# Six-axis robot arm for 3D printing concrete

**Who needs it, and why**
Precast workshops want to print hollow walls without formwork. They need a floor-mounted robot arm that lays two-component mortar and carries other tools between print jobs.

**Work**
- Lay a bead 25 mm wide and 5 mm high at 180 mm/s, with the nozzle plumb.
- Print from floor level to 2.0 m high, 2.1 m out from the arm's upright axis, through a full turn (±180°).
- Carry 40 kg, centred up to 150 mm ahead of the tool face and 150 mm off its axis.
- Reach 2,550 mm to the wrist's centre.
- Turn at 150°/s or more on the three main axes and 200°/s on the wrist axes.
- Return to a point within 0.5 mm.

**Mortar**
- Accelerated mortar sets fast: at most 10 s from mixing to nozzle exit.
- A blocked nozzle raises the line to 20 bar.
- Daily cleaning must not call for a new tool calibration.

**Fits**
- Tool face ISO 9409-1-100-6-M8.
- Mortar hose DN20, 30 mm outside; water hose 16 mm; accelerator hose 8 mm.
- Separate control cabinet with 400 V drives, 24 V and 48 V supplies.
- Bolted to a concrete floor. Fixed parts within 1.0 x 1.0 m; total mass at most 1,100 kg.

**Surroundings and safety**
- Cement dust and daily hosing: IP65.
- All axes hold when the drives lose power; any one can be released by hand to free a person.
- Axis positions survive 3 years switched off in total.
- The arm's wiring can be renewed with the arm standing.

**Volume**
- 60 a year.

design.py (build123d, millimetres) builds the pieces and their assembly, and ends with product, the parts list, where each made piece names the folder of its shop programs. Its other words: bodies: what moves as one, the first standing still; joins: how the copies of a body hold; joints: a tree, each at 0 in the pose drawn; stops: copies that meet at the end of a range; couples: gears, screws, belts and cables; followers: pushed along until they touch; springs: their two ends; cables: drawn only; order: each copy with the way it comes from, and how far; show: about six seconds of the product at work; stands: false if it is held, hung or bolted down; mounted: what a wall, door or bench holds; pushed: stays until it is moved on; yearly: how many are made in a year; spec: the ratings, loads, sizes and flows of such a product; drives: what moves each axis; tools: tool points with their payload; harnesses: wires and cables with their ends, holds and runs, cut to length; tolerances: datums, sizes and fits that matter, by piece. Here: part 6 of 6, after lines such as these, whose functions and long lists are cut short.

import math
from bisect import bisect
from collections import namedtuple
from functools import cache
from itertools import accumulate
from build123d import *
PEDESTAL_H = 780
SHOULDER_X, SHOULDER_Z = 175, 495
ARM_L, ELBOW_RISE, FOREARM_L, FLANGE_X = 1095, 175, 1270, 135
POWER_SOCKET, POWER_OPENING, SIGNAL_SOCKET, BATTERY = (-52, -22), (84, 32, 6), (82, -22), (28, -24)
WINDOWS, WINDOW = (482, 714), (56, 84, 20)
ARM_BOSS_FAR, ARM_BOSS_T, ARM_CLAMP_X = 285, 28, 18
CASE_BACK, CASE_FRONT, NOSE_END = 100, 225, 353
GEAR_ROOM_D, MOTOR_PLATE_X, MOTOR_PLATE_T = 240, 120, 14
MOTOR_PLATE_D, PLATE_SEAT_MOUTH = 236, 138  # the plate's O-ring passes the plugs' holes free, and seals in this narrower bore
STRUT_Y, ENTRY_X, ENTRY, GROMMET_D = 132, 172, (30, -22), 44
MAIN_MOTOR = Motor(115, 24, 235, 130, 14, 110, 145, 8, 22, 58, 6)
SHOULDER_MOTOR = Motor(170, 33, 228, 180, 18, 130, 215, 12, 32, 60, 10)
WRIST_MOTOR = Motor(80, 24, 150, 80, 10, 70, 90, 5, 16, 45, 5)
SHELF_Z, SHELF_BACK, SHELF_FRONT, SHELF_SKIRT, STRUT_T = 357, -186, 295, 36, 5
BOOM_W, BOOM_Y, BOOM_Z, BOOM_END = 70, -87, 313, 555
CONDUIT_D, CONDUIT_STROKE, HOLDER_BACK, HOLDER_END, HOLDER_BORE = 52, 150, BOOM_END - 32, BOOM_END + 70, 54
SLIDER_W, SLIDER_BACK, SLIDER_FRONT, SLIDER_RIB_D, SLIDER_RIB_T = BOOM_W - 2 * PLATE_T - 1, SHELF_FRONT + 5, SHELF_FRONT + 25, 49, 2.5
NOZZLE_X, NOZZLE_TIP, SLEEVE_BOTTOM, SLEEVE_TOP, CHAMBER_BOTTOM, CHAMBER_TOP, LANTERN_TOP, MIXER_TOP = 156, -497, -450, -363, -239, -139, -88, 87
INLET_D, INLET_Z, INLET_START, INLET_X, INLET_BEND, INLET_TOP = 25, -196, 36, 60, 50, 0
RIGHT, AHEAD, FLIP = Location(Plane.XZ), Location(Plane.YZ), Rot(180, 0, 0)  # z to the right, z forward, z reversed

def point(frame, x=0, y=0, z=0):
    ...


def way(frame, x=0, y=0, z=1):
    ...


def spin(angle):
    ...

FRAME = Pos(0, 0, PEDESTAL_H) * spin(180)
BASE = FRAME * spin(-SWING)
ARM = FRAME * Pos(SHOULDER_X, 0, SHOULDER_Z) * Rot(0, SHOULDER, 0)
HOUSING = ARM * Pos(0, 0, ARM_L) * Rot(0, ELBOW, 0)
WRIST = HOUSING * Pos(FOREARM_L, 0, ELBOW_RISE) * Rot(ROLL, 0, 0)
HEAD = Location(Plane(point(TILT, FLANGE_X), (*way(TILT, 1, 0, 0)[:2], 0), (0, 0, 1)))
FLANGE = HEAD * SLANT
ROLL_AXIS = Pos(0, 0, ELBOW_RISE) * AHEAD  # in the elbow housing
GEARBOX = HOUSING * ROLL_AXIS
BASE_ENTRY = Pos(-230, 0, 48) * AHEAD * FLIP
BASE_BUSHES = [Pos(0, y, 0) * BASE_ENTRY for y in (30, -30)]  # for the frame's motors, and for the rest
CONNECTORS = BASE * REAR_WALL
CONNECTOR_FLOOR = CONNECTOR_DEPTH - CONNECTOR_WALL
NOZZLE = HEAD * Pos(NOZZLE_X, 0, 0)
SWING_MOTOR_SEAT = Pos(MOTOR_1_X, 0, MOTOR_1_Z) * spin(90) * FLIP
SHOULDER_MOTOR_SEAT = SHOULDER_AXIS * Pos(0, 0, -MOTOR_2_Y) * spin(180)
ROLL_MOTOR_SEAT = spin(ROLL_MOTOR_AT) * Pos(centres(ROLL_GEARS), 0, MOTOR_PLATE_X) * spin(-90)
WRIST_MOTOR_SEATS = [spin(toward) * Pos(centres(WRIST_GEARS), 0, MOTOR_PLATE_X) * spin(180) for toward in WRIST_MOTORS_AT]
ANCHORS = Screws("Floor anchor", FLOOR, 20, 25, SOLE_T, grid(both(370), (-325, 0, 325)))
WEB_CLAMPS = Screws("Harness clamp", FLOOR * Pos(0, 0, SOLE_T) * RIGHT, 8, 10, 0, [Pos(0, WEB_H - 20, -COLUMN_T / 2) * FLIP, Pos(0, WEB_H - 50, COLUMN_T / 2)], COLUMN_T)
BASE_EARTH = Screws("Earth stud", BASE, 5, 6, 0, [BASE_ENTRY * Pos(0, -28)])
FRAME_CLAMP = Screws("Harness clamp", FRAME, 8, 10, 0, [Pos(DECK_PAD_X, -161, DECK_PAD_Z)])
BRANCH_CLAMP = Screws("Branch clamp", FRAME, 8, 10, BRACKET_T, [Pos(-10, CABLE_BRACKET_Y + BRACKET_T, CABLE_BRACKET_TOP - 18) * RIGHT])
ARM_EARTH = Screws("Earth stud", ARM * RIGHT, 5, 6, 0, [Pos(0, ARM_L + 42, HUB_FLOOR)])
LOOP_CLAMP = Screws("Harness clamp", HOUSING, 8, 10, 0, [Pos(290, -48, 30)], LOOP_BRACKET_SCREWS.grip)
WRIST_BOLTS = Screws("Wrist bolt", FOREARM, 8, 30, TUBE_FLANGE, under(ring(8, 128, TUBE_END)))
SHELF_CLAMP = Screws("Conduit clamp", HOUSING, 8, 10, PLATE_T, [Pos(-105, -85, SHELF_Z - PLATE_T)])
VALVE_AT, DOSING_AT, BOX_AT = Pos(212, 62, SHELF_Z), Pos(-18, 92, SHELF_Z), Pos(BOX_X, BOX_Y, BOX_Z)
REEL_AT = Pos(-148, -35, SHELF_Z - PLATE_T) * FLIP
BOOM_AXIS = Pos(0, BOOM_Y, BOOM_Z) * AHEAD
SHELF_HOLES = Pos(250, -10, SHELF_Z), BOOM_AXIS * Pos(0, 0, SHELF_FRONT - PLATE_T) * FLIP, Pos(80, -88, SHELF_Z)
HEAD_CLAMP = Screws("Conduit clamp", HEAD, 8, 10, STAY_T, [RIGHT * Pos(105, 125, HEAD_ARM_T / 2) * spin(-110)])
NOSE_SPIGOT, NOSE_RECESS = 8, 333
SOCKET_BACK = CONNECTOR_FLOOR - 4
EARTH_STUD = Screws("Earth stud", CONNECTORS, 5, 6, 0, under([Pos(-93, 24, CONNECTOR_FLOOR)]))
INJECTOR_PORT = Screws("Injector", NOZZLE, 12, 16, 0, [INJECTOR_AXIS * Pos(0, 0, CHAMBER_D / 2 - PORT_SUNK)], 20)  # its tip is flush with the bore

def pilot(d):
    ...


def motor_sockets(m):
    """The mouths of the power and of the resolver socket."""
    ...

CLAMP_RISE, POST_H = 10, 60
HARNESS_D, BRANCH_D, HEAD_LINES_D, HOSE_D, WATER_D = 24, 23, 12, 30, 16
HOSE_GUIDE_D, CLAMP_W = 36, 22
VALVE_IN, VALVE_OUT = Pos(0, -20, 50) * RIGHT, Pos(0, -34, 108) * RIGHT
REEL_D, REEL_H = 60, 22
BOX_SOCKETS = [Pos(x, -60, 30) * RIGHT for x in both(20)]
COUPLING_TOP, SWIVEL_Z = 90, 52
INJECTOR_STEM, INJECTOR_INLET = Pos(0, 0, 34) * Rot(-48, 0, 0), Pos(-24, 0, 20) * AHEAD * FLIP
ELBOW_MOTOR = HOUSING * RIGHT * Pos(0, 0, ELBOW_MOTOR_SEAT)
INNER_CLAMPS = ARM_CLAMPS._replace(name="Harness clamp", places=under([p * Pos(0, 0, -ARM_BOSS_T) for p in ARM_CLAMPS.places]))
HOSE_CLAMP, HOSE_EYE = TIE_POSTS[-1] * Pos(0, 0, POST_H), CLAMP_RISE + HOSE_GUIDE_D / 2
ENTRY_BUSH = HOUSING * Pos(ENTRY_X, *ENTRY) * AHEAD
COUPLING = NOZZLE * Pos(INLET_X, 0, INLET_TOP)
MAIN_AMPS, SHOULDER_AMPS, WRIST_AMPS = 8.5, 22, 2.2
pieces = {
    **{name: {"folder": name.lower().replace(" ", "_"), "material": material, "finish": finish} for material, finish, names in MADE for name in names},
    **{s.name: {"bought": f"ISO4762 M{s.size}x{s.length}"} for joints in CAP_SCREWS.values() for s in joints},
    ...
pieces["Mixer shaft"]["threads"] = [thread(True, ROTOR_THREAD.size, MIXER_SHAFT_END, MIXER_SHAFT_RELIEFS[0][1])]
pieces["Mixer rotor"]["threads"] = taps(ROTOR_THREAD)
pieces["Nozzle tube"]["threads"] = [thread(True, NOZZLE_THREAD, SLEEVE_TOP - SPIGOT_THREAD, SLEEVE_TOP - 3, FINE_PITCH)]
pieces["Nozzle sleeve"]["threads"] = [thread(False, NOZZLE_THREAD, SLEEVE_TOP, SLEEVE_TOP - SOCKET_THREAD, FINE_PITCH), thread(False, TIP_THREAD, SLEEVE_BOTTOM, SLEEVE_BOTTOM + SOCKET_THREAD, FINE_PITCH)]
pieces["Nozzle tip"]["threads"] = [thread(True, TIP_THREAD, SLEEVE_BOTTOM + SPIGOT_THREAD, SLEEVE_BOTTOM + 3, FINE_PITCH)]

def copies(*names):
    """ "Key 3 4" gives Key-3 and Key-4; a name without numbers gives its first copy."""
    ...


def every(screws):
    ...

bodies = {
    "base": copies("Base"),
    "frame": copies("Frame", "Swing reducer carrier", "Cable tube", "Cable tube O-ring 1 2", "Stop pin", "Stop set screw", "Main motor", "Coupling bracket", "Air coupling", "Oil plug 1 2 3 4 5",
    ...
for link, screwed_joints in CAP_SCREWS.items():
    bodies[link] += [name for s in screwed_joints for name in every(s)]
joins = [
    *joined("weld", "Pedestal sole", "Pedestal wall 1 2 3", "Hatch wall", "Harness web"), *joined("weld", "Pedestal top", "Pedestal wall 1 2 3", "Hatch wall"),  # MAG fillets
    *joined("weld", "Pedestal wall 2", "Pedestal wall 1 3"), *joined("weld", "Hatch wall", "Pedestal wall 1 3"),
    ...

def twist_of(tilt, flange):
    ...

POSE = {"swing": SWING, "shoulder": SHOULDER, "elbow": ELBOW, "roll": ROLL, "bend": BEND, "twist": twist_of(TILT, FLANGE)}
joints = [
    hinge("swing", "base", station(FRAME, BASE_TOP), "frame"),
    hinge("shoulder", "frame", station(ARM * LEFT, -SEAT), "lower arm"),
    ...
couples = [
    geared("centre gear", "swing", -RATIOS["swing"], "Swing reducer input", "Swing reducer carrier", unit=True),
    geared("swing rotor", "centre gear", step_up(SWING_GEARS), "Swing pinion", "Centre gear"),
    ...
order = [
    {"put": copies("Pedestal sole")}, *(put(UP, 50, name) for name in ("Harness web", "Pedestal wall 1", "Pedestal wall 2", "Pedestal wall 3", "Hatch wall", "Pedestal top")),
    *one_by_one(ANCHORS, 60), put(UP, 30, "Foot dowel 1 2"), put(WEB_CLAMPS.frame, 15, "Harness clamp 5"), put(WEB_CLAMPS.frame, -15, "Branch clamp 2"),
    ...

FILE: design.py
# ---------------------------------------------------------------- wiring
# The controller stands in a cabinet of its own, with the fuses of its rails; its two floor cables end at the connector box.
# Rail         Source                          Volts   Amps               Fuse           Reaches
# U, V, W 1-6  six drives in the cabinet       400 AC  8.5, 22, 8.5, 2.2  drives' limit  each motor by its own cable: power socket 1-24 (5-8 are the 40 A module), harness Arm
# RELEASE      the cabinet's brake contactor   24      3.2                4 A            all brakes: power socket 26, the brake board's diodes, the motor cables
# +24VB, 0V    the cabinet's brake supply      24      3.2                4 A            each brake while its button and the enabling button are held: power socket 25 and 27, brake board
# +24V, GND    the cabinet's logic supply      24      0.12               2 A, F1 0.5 A  resolver board: signal socket, harness Link, with the RS-485 pair
# +12V         the resolver board's converter  12      0.2                its own limit  the two amplifiers that excite three resolvers each, and the converters' 5 V: a screened cable each, harness Arm
# VBAT         battery pack                    7.2     0.00007            in the pack    the turn counter alone while the cabinet is off, for four years: harness Battery lead
# +48V         the printing controller         48      4.5                6.3 A          mixer motor: power socket 28 and 29, harness Arm, junction box, harness Head
# Each protective conductor has a contact of its own in the power socket: the six motors', which earth the castings that they are bolted to, and those to the studs of base, lower arm and connector box.
# The stop buttons on the cabinet and its pendant, and the gate of the cell's fence, stop pumps and mixer and open the drives' contactors and RELEASE, so that the springs set the brakes.
# A battery of 24 V 7 Ah in the cabinet, delivered with the arm, keeps +24VB live while the mains are off.
LINK_NETS, BATTERY_NETS = ["+24V", "GND", "RS485A", "RS485B"], ["VBAT", "GND"]
BRAKE_INPUT_NETS, BRAKE_OUTPUT_NETS = ["+24VB", "", "RELEASE", "0V", "0V", "0V"], [*(f"BRAKE{axis}" for axis in range(1, 7)), *["0V"] * 6]
MIXER_NETS, MIXER_AMPS = [("+48V", "brown"), ("MIXER 0V", "blue")], 4.5
BRAKE_AMPS = (0.6, 0.8, 0.6, 0.4, 0.4, 0.4)


def resolver_nets(axis):
    """Four twisted pairs: excitation, sine and cosine, each with its return, and the motor's thermistor in the chain of six. Then the screen's drain wire."""
    return [f"EXC{(axis + 2) // 3}", "GND", f"SIN{axis}", "GND", f"COS{axis}", "GND", f"PTC{axis - 1}", f"PTC{axis}" if axis < 6 else "GND", "GND"]


def plug(copy, by, mouth, **words):
    return {"on": copy, "by": by, "at": point(mouth), "out": way(mouth), "row": way(mouth, 1, 0, 0), **words}


def lug(copy, stud, out):
    seat = stud.frame * stud.places[0]
    return {"on": copy, "by": "ring M5", "at": point(seat, z=4), "out": way(stud.frame, *out), "row": way(seat)}


def clamped(copy, studs, k, bore, along):
    seat = studs.frame * studs.places[k]
    return {"by": copy, "at": point(seat, z=studs.grip + CLAMP_RISE + bore / 2), "along": way(seat, 0, along, 0)}


def bushed(copy, seat):
    return {"by": copy, "at": point(seat, z=-4), "along": way(seat, z=-1), "after": copy}


def tied(copy, link, at, along):
    return {"tie": copy, "at": point(link, *at), "along": way(link, *along)}


def led(link, *points):
    return [point(link, *p) for p in points]


def sleeved(*via, cover="braid"):
    return {"via": list(via), "cover": cover}


# Each motor with its current, its cable's phase size and diameter, its two plugs, and the pins that share a jacket.
# The shoulder's phases are sheathed singly, as one cable of them would not bear the swing's 180 degrees a metre.
Servo = namedtuple("Servo", "copy seat motor amps mm2 d power signal jackets", defaults=[[range(1, 7)]])

SERVOS = [Servo("Main motor-1", FRAME * SWING_MOTOR_SEAT, MAIN_MOTOR, MAIN_AMPS, 2.5, 9.8, "M17 6", "M17 9"),
          Servo("Shoulder motor-1", FRAME * SHOULDER_MOTOR_SEAT, SHOULDER_MOTOR, SHOULDER_AMPS, 6, 6, "M23 6", "M17 9", [[1], [2], [3], [4], [5, 6]]),
          Servo("Main motor-2", ELBOW_MOTOR, MAIN_MOTOR, MAIN_AMPS, 2.5, 9.8, "M17 6", "M17 9"),
          *(Servo(copy, GEARBOX * seat, WRIST_MOTOR, WRIST_AMPS, 0.5, 6.5, "Mini-Fit 2x3", "Micro-Fit 2x5")
            for copy, seat in zip(copies("Roll motor", "Wrist motor 1 2"), (ROLL_MOTOR_SEAT, *WRIST_MOTOR_SEATS)))]
CORES = ["white", "brown", "green", "yellow", "grey", "pink", "blue", "red", "screen"]  # DIN 47100


def mixer_cable(start, first_pin, end):
    return {"kind": "2x0.75 robot cable", "d": 5.2, "from": start, "to": end, "cores": [[net, str(first_pin + k), str(k + 1), colour, MIXER_AMPS] for k, (net, colour) in enumerate(MIXER_NETS)]}


def contacts(first, last):
    """Crimp contacts that click into the power socket's modules"""
    pins = {str(k + 1): CONNECTORS * Pos(*POWER_SOCKET) * Pos(7 * (k // 3 - 5), 8 * (k % 3 - 1), SOCKET_BACK) * FLIP for k in range(first - 1, last)}
    return plug("Power socket-1", "ferrule", pins[str((first + last + 1) // 2)], pins={pin: point(p) for pin, p in pins.items()})


# Two bundles leave the base: 1 to the frame's two motors, 2 up the arm. The motor cables' jackets end inside the electrics' room.
BUNDLES = {k: BASE * p for k, p in enumerate(BASE_BUSHES, 1)}
ends = {
    "power 1": contacts(1, 8), "power 2": contacts(9, 33),
    **{f"jackets {k}": {"by": "strip", "at": point(p, z=35), "along": way(p)} for k, p in BUNDLES.items()},
    "box earth": lug("Earth stud-1", EARTH_STUD, (0, -1, 0)),
    "base earth": lug("Earth stud-2", BASE_EARTH, (0, 1, 1)),
    "arm earth": lug("Earth stud-3", ARM_EARTH, (0, -1, 0)),
    "brake in": {"board": "Brake board-1", "ref": "J1"}, "brake out": {"board": "Brake board-1", "ref": "J2"},
    "resolvers 1": {"board": "Resolver board-1", "ref": "J1", "keyed": "by label"}, "resolvers 2": {"board": "Resolver board-1", "ref": "J2", "keyed": "by label"},
}
wires = [["+24VB", "power 2.25", "brake in.1", "0.75 mm2 flex red", 3.2], ["RELEASE", "power 2.26", "brake in.3", "0.75 mm2 flex orange", 3.2], ["0V", "power 2.27", "brake in.4", "0.75 mm2 flex blue", 3.2],
         *(["PE", f"power 2.{pin}", f"{link} earth.1", "2.5 mm2 flex green-yellow"] for pin, link in ((30, "base"), (31, "arm"), (33, "box")))]
arm_cables = [mixer_cable("power 2", 28, "junction")]
for k, servo in enumerate(SERVOS):
    axis, bundle = k + 1, 1 + (k > 1)
    for name, kind, mouth in zip(("motor", "resolver"), (servo.power, servo.signal), motor_sockets(servo.motor)):
        ends[f"{name} {axis}"] = plug(servo.copy, kind, servo.seat * mouth, keyed="by coded inserts")
    cores = [*((f"{phase}{axis}", f"power {bundle}.{4 * k + pin}", "black", servo.mm2, servo.amps) for pin, phase in enumerate("UVW", 1)), ("PE", f"power {bundle}.{4 * k + 4}", "green-yellow", servo.mm2, 0),
             (f"BRAKE{axis}", f"brake out.{axis}", "white", 0.5, BRAKE_AMPS[k]), ("0V", f"brake out.{axis + 6}", "blue", 0.5, BRAKE_AMPS[k])]
    wires += [[net, source, f"jackets {bundle}.{6 * k + pin}", f"{mm2} mm2 flex {colour}", amps] for pin, (net, source, colour, mm2, amps) in enumerate(cores, 1)]
    arm_cables += [*({"kind": f"{len(pins)}x{cores[pins[0] - 1][3]} robot cable 600 V grey", "d": servo.d, "from": f"jackets {bundle}", "to": f"motor {axis}",
                      "cores": [[net, str(6 * k + pin), str(pin), f"{colour} {mm2} mm2", amps] for pin, (net, _, colour, mm2, amps) in enumerate(cores, 1) if pin in pins]} for pins in servo.jackets),
                   {"kind": "8x0.14 screened twisted-pair robot cable grey", "d": 5.4, "from": f"resolvers {k // 3 + 1}", "to": f"resolver {axis}",
                    "cores": [[net, str(10 * (k % 3) + pin), str(pin), colour, 0.03 * (pin < 3)] for pin, (net, colour) in enumerate(zip(resolver_nets(axis), CORES), 1)]}]

ends["motor 2"]["mm2"] = SERVOS[1].mm2  # with the large crimp contacts
for name in ("motor 3", "resolver 3"):  # angled plugs, under the motor cover
    ends[name]["exit"] = way(HOUSING, 0, -1, 0)
ends["junction"] = plug("Junction box-1", "M12 power", HOUSING * BOX_AT * BOX_SOCKETS[0])
FOREARM_CONDUIT = [(HOLDER_END - 30, BOOM_Y, BOOM_Z), (HOLDER_END + 30, BOOM_Y, BOOM_Z), (785, -85, 298), (936, -85, 290), (1130, -90, 292), (1290, -95, 292)]
CONDUIT_EYE, CONDUIT_MOUTH = (s.frame * s.places[0] * Pos(0, 0, s.grip + CLAMP_RISE + CONDUIT_D / 2) for s in (SHELF_CLAMP, HEAD_CLAMP))
INJECTOR_BODY = NOZZLE * INJECTOR_PORT.places[0] * INJECTOR_STEM

harnesses = [
    {"name": "Arm", "after": every(WRIST_BOLTS)[-1], "ends": ends, "wires": wires, "cables": arm_cables,
     "holds": {**{f"base {k}": bushed(f"Base bush-{k}", p) for k, p in BUNDLES.items()},
               **{f"fan {k}": {"at": point(p, z=55), "along": way(p, z=-1)} for k, p in BUNDLES.items()},
               "web 1": clamped("Branch clamp-2", WEB_CLAMPS, 0, BRANCH_D, -1), "web 2": clamped("Harness clamp-5", WEB_CLAMPS, 1, HARNESS_D, 1),
               "bracket": clamped("Branch clamp-1", BRANCH_CLAMP, 0, BRANCH_D, 1), "deck": clamped("Harness clamp-1", FRAME_CLAMP, 0, HARNESS_D, -1),
               "arm low": clamped("Harness clamp-3", INNER_CLAMPS, 0, HARNESS_D, -1), "arm high": clamped("Harness clamp-4", INNER_CLAMPS, 1, HARNESS_D, -1),
               "elbow": clamped("Harness clamp-2", LOOP_CLAMP, 0, HARNESS_D, 1),
               "riser": tied("Strut-2", HOUSING, (142, -STRUT_Y - STRUT_T - 2.5, 295), (0, 0, 1)),
               "entry": bushed("Entry bush-1", ENTRY_BUSH), "tray": tied("Tie post-1", HOUSING, (-97, 0, 104), (-1, 0, 0))},
     # The connector box's leads lie in bows, so that it is wired 120 off its seat.
     "runs": [*(sleeved(end, length, "fan 2", cover="ties") for end, length in (("resolvers 1", 110), ("resolvers 2", 105))),
              sleeved("power 2", 255, *led(BASE, (-362, -10, 50), (-358, -75, 48), (-322, -80, 44)), "fan 2", cover="ties"),
              sleeved("brake in", 245, *led(BASE, (-325, 80, 108), (-280, 55, 108), (-315, 5, 90)), "fan 2", cover="ties"),
              sleeved("brake out", 235, *led(BASE, (-315, 30, 112), (-280, -5, 108), (-315, -30, 85)), "fan 2", cover="ties"),
              sleeved("power 1", 235, *led(BASE, (-330, 92, 50), (-290, 95, 75), (-325, 65, 88), (-335, 38, 62)), "fan 1", cover="ties"), sleeved("fan 2", 125, point(BASE * BASE_ENTRY, 0, 15, 95), "fan 1", cover="ties"),
              ["box earth", 290, *led(BASE, (-345, 100, 45), (-290, 85, 22), (-320, 10, 22)), "fan 2"], ["base earth", 90, "fan 2"], *(run for k in BUNDLES for run in ([f"fan {k}", 20, f"jackets {k}"], [f"jackets {k}", 39, f"base {k}"])),
              *(sleeved(f"base {k}", length, *led(BASE, (-150, y, -10), (-140, y, -640), (-70, y, bottom)), f"web {k}") for k, length, y, bottom in ((1, 990, 28, -715), (2, 1015, -28, -745))),
              sleeved("web 1", 1120, *led(BASE, (0, 14, 70)), *led(FRAME, (0, 16, 290)), "bracket"),
              sleeved("web 2", 1200, *led(BASE, (0, -14, 70)), *led(FRAME, (0, -12, 290), (4, -60, 360)), "deck"),
              sleeved("bracket", 405, *led(FRAME, (-20, 80, 500), (-55, 185, 535), (-119, 190, 542)), "motor 1", cover="grey braid"),
              sleeved("bracket", 465, *led(FRAME, (-25, 80, 520), (-75, 200, 560), (-151, 190, 545)), "resolver 1", cover="grey braid"),
              sleeved("bracket", 390, *led(FRAME, (-45, 65, 480), (-105, 150, 490), (-60, 215, 485)), "motor 2", cover="grey braid"),
              sleeved("bracket", 365, *led(FRAME, (-25, 70, 500), (-60, 160, 512), (-30, 215, 511)), "resolver 2", cover="grey braid"),
              sleeved("deck", 1200, *led(FRAME, (8, -300, 315), (50, -450, 360), (140, -460, 460)), *led(ARM, (0, -360, 0), (0, -290, 0), (0, -228, 75), (10, -234, 250)), "arm low"),
              sleeved("arm low", 235, "arm high"), ["arm high", 425, *led(ARM, (-10, -200, 900), (0, -188, 1000)), "arm earth"],
              sleeved("arm high", 1030, *led(ARM, (8, -216, 950), (0, -212, 1040), (0, -272, ARM_L), (0, -310, ARM_L)), *led(HOUSING, (90, -370, 110), (215, -290, 160), (280, -190, 90)), "elbow"),
              sleeved("elbow", 205, *led(HOUSING, (270, 20, 20)), "entry"),
              sleeved("elbow", 395, *led(HOUSING, (275, -115, 85), (190, -140, 190)), "riser"), sleeved("riser", 340, *led(HOUSING, (175, -135, 370), (330, -110, 425)), "junction"),
              ["entry", 170, "motor 3"], ["entry", 175, "resolver 3"],
              sleeved("entry", 340, *led(HOUSING, (112, 26, -12), (78, 14, 38), (48, 3, 88), (0, 0, 102)), "tray"),
              ["tray", 235, *led(HOUSING, (-140, 0, 125), (-125, -2, 205)), "motor 4"], ["tray", 235, *led(HOUSING, (-140, 6, 125), (-125, 24, 200)), "resolver 4"],
              ["tray", 215, *led(HOUSING, (-135, -12, 112), (-130, -70, 150)), "motor 5"], ["tray", 205, *led(HOUSING, (-135, 14, 110), (-125, 70, 140)), "motor 6"],
              ["tray", 200, *led(HOUSING, (-135, -6, 118), (-130, -45, 155)), "resolver 5"], ["tray", 200, *led(HOUSING, (-135, 8, 118), (-130, 45, 155)), "resolver 6"]]},
    {"name": "Head",
     "ends": {"junction": plug("Junction box-1", "M12 power", HOUSING * BOX_AT * BOX_SOCKETS[1], fitted_in_place=True),
              "mixer": plug("Mixer motor-1", "M12 power", NOZZLE * Pos(0, 0, MIXER_TOP), exit=way(NOZZLE, 1, -1, 0), fitted_in_place=True),
              "dosing": plug("Dosing valve-1", "fitting", HOUSING * DOSING_AT * Pos(70, -18, 26) * AHEAD), "injector": plug("Injector-1", "fitting", INJECTOR_BODY * INJECTOR_INLET)},
     "holds": {"shelf": {"by": "Shelf bush-1", "at": point(HOUSING * SHELF_HOLES[0], z=-1), "along": way(HOUSING, z=-1)},
               "head": tied("Inlet pipe-1", NOZZLE, (INLET_X, -(INLET_D + HEAD_LINES_D) / 2, -70), (0, 0, -1))},
     "runs": [sleeved("junction", 245, *led(HOUSING, (370, -70, 430), (275, -25, 390)), "shelf"), ["dosing", 245, *led(HOUSING, (150, 15, 390), (225, -10, 395)), "shelf"],
              # The slack lies in a loop under the shelf. It slides out through the boom as the wrist winds it up, and the spring reel draws it back.
              sleeved("shelf", 2160, *led(HOUSING, (200, 5, 328), (-60, 15, 326), (-100, -35, 322), (-60, -80, 318), (200, -85, 318), *FOREARM_CONDUIT), *led(CONDUIT_MOUTH, (0, -20, -8), (0, 30, -8)),
                      *led(HEAD, (205, -40, 55)), "head"),
              sleeved("head", 305, *led(NOZZLE, (66, -35, 30), (62, -58, 90)), "mixer"), ["head", 175, *led(NOZZLE, (INLET_X + 10, -75, -155)), "injector"]],
     # The dosing pump's own relief valve opens at 25 bar, just over the pressure of a blocked nozzle.
     "cables": [mixer_cable("junction", 1, "mixer"), {"kind": "steel-braided PTFE hose DN3, 200 bar, black", "d": 6, "from": "dosing", "to": "injector"}]},
    {"name": "Link", "after": "@connector box",
     "ends": {"socket": plug("Signal socket-1", "solder", CONNECTORS * Pos(*SIGNAL_SOCKET, SOCKET_BACK) * FLIP, pitch=3), "board": {"board": "Resolver board-1", "ref": "J3"}},
     "runs": [{"via": ["socket", 260, "board"], "cover": "twisted"}],
     "wires": [[net, f"socket.{pin}", f"board.{pin}", f"AWG24 {colour}", 0.12] for pin, (net, colour) in enumerate(zip(LINK_NETS, CORES), 1)]},
    {"name": "Battery lead", "after": "@connector box",
     "ends": {"pack": plug("Battery-1", "lead", CONNECTORS * Pos(*BATTERY, CONNECTOR_FLOOR - 18) * FLIP, pitch=3), "board": {"board": "Resolver board-1", "ref": "J4"}},
     "runs": [{"via": ["pack", 285, "board"], "cover": "twisted"}],
     "wires": [[net, f"pack.{pin}", f"board.{pin}", f"AWG24 {colour}", 0.00007] for pin, (net, colour) in enumerate(zip(BATTERY_NETS, ("red", "black")), 1)]},
]


def hose(d, finish, *stretches):
    """A hose through points (x, y, z) of each stretch (body, its frame, points); it heads from the point before to the point after."""
    spots = [(link, Vector(*point(frame, *p))) for link, frame, points in stretches for p in points]
    heading = lambda k: (spots[min(k + 1, len(spots) - 1)][1] - spots[max(k - 1, 0)][1]).normalized()
    return {"d": d, "finish": finish, "through": [[link, list(p), list(heading(k))] for k, (link, p) in enumerate(spots)]}


CONDUIT_Y = -ARM_BOSS_FAR - CLAMP_RISE - CONDUIT_D / 2
GROUND = FRAME * Pos(0, 0, -PEDESTAL_H)  # the hoses trail over the floor as the arm swings
# The pumps' hoses and the two conduits are drawn along their ways, and have no cut length
hoses = [
    # Mortar, from the pump on the floor to the head
    hose(HOSE_D, "#1f3566 plastic", ("frame", GROUND, [(1200, -420, 16), (850, -420, 20), (660, -420, 130)]), ("frame", FRAME, [(600, -420, -80)]),
         ("lower arm", ARM, [(120, -400, 440), (40, -400, 714), (60, -410, 850)]), ("housing", HOUSING, [(172, -430, -131), (256, -430, 23), (300, -350, 150), (360, -230, 270), (450, -155, 340)]),
         ("housing", HOSE_CLAMP, [(0, 30, HOSE_EYE), (0, -CLAMP_W, HOSE_EYE), (0, -45, HOSE_EYE)]),
         ("housing", HOUSING, [(744, -65, 455), (876, -60, 438), (977, -60, 389), (1110, -60, 325), (1209, -60, 322)]), ("head", COUPLING, [(-95, 0, 205), (0, 0, 130), (0, 0, COUPLING_TOP)])),
    # Corrugated conduit with the accelerator and the flushing water, up the lower arm to the shelf
    hose(CONDUIT_D, "black rubber", ("frame", GROUND, [(300, -1100, 28), (300, -780, 34), (310, -560, 220)]),
         ("frame", FRAME, [(350, -490, -60), (400, -430, 115), (360, -400, 256), (284, -385, 378)]),
         ("lower arm", ARM, [(75, -360, 110), *((ARM_CLAMP_X, CONDUIT_Y, z) for z in (WINDOWS[0] - 60, *WINDOWS, WINDOWS[1] + 60))]),
         ("housing", HOUSING, [(-30, -335, 0), (-80, -330, 220), (-100, -240, 370)]), ("housing", CONDUIT_EYE, [(0, -40, 0), (0, 20, 0)])),
    # Out of it, accelerator to the dosing valve and water to the flush valve
    hose(8, "black rubber", ("housing", CONDUIT_EYE, [(-13, 0, 0), (-13, 30, 0), (-35, 130, -5)]), ("housing", HOUSING * DOSING_AT, [(-100, 0, 26), (-70, 0, 26)])),
    hose(WATER_D, "black rubber", ("housing", CONDUIT_EYE, [(6, 0, 0), (6, 25, 0), (70, 85, 10), (190, 70, 25)]), ("housing", HOUSING * VALVE_AT * VALVE_IN, [(-45, 12, 62), (0, 0, 22), (0, 0, 0)])),
    # The same conduit over the head's lines, from the slider to the stay. With the hoses on, the controller keeps roll and twist within one turn, which draws out 145 at most.
    hose(CONDUIT_D, "black rubber", ("conduit slider", HOUSING * BOOM_AXIS, [(0, 0, SLIDER_BACK + SLIDER_RIB_T)]), ("housing", HOUSING, FOREARM_CONDUIT[:-1]), ("head", CONDUIT_MOUTH, [(0, -60, 0), (0, 20, 0)])),
    # The head takes no air, so the coupling's hose is capped and parked at the cable bracket
    hose(WATER_D, "#d9d6c8 plastic", ("frame", FRAME, [(25, 62, 410), (0, 115, 365), (-40, 178, 300), (-110, 165, 232), (-195, 95, 215), (-244, 42, 245), (-248, 10, 278)])),
    # The reel's cord, to its block on the loop of the head's lines
    hose(2, "steel", ("housing", HOUSING * REEL_AT, [(REEL_D / 2, 0, REEL_H / 2), (REEL_D / 2 + 18, 0, REEL_H - 4)])),
    # Water from the flush valve, in a loop under the shelf that gives the conduit's stroke, through the conduit, and in a turn round the flange to the injector
    hose(WATER_D, "black rubber", ("housing", HOUSING * VALVE_AT * VALVE_OUT, [(0, 0, 0), (0, 0, 40), (-45, -25, 105)]), ("housing", HOUSING * SHELF_HOLES[2], [(25, 0, 28), (0, 0, 0)]),
         ("housing", HOUSING, [(30, -86, 338), (-45, -55, 343), (-65, 10, 343), (-15, 62, 343), (60, 45, 343), (130, -30, 343), (205, -80, 325), (SHELF_FRONT, BOOM_Y, BOOM_Z - 8)]),
         ("housing", HOUSING, FOREARM_CONDUIT[:-1]), ("head", CONDUIT_MOUTH, [(0, -60, 12), (0, 25, 12)]),
         ("head", HOUSING, [(1460, -135, 300), (1420, -165, 235), (1365, -150, 175), (1355, -105, 111), (1372, -65, 74), (1425, -60, 63), (1484, -75, 90), (1620, -110, 160)]), ("head", INJECTOR_BODY, [(-45, 0, 90), (-13, 0, 90)])),
]


def nozzle_moved(x, y, z):
    head = Pos(x, y, z) * FLANGE
    centre = (BASE.inverse() * head).position
    out, up = math.hypot(centre.X, centre.Y) - SHOULDER_X, centre.Z - SHOULDER_Z
    span, fore = math.hypot(out, up), math.hypot(FOREARM_L, ELBOW_RISE)
    corner = lambda a, b, facing: math.degrees(math.acos((a * a + b * b - facing * facing) / (2 * a * b)))
    swing = math.degrees(math.atan2(centre.Y, centre.X))
    shoulder = math.degrees(math.atan2(out, up)) - corner(ARM_L, span, fore)
    elbow = 90 + math.degrees(math.atan2(ELBOW_RISE, FOREARM_L)) - corner(ARM_L, fore, span)
    forearm = BASE * spin(swing) * Rot(0, shoulder + elbow, 0)
    ahead, left, high = way(forearm.inverse() * head)
    roll, bend = math.degrees(math.atan2(left, -high)), math.degrees(math.acos(ahead))
    twist = twist_of(forearm * Rot(roll, 0, 0) * Rot(0, bend, 0), head)
    holder = Pos(HOLDER_END - FOREARM_L, BOOM_Y, BOOM_Z - ELBOW_RISE)
    chord = lambda link: math.dist(point(Location(WRIST.position, link.orientation) * holder), point(CONDUIT_MOUTH))
    angles = {name: round(angle - POSE[name], 1) for name, angle in zip(POSE, (swing, shoulder, elbow, roll, bend, twist))}
    return {**angles, "conduit slider": max(round(chord(forearm) - chord(HOUSING)), 0)}


COURSE = [(0, 350, 0), (0, 700, 0), (250, 700, 0), (250, 350, 0), (250, 0, 0), (0, 0, 15)]
show = [*({"move": {**nozzle_moved(*spot), "mixer": 720 * k}, "seconds": 0.65, "steady": True} for k, spot in enumerate(COURSE, 1)),
        {"move": {**nozzle_moved(500, 0, 450), "swing": -60}, "seconds": 0.9}, {"move": {"swing": 125}, "seconds": 1.4}, {"move": nozzle_moved(0, 0, 0), "seconds": 1.2}]


def drive(joint, rated, peak, speed, *by, **words):
    """Rated is the lesser of the reducer's rating and the motor's lasting torque after gearing and losses; no servomotor passes 4800 rpm."""
    return {"joint": joint, "by": copies(*by), "rated": rated, "peak": peak, "speed": speed, "brake": True, **words}


def held_to(size, axis, *rounds):
    return {"features": [{"at": point(axis, z=z), "d": d, "size": size} for d, z in rounds]}


# These two pilots set the wrist motors' pinions to their wheels, and the twist shaft in its seal.
GEAR_CASE_PILOTS = (GEAR_ROOM_D, CASE_FRONT - NOSE_SPIGOT / 2), (MOTOR_PLATE_D, MOTOR_PLATE_X + MOTOR_PLATE_T / 4)
tolerances = {"Elbow housing": held_to("H7", ROLL_AXIS, *GEAR_CASE_PILOTS),
              **{piece: held_to("h7", Pos(), (pilot(d), z)) for piece, (d, z) in zip(("Nose", "Motor plate"), GEAR_CASE_PILOTS)}}

product = {
    "name": "Concrete 3D printing robot arm, 40 kg, 2.55 m",
    "yearly": 60,  # as a printing arm, with its head and pedestal
    "pieces": pieces, "bodies": bodies, "joins": joins, "joints": joints, "couples": couples, "order": order, "harnesses": harnesses, "cables": hoses,
    "tolerances": tolerances,
    "followers": [{"joint": "stop dog", "between": copies("Stop dog", "Stop pin"), "pushed": True}],
    "springs": [{"copy": "Conduit spring-1", "from": ["conduit slider", point(HOUSING * BOOM_AXIS, z=SLIDER_FRONT)], "to": ["housing", point(HOUSING * BOOM_AXIS, z=HOLDER_BACK)]}],
    "stops": [{"joint": "conduit slider", "at": end, "between": copies("Slider screw", "Boom")} for end in (0, CONDUIT_STROKE)],
    "drives": [
        drive("swing", 1450, 4300, 175, "Main motor", "Main rotor"),
        drive("shoulder", 3720, 9000, 175, "Shoulder motor", "Shoulder rotor"),
        drive("elbow", 1450, 4000, 175, "Main motor 2", "Main rotor 2"),
        drive("roll", 230, 500, 250, "Roll motor", "Roll rotor"),
        drive("bend", 170, 340, 250, "Wrist motor", "Wrist rotor", **{"with": "roll"}),
        drive("twist", 80, 160, 360, "Wrist motor 2", "Wrist rotor 2", **{"with": "bend"}),
        drive("mixer", 1.8, 4, 5400, "Mixer motor", "Mixer motor shaft", brake=False),
    ],
    "tools": [{"on": "Tool flange-1", "at": point(HEAD), "payload_kg": 40}],
    "stands": False, "mounted": ["Pedestal sole-1", *every(ANCHORS)],
    "show": show,
    "spec": {
        "grams": 435000 + 495000 + 22000,  # the arm, and by estimate the pedestal and the printing equipment
        "volts": 400, "mates": [["Tool flange-1", "PCD 100"]],
        "flows": [{"of": "mortar", "bar": 20, "in": point(COUPLING, z=COUPLING_TOP - 5), "out": point(NOZZLE, z=NOZZLE_TIP + 5), "bore": 8}],  # with the nozzle blocked
    },
}
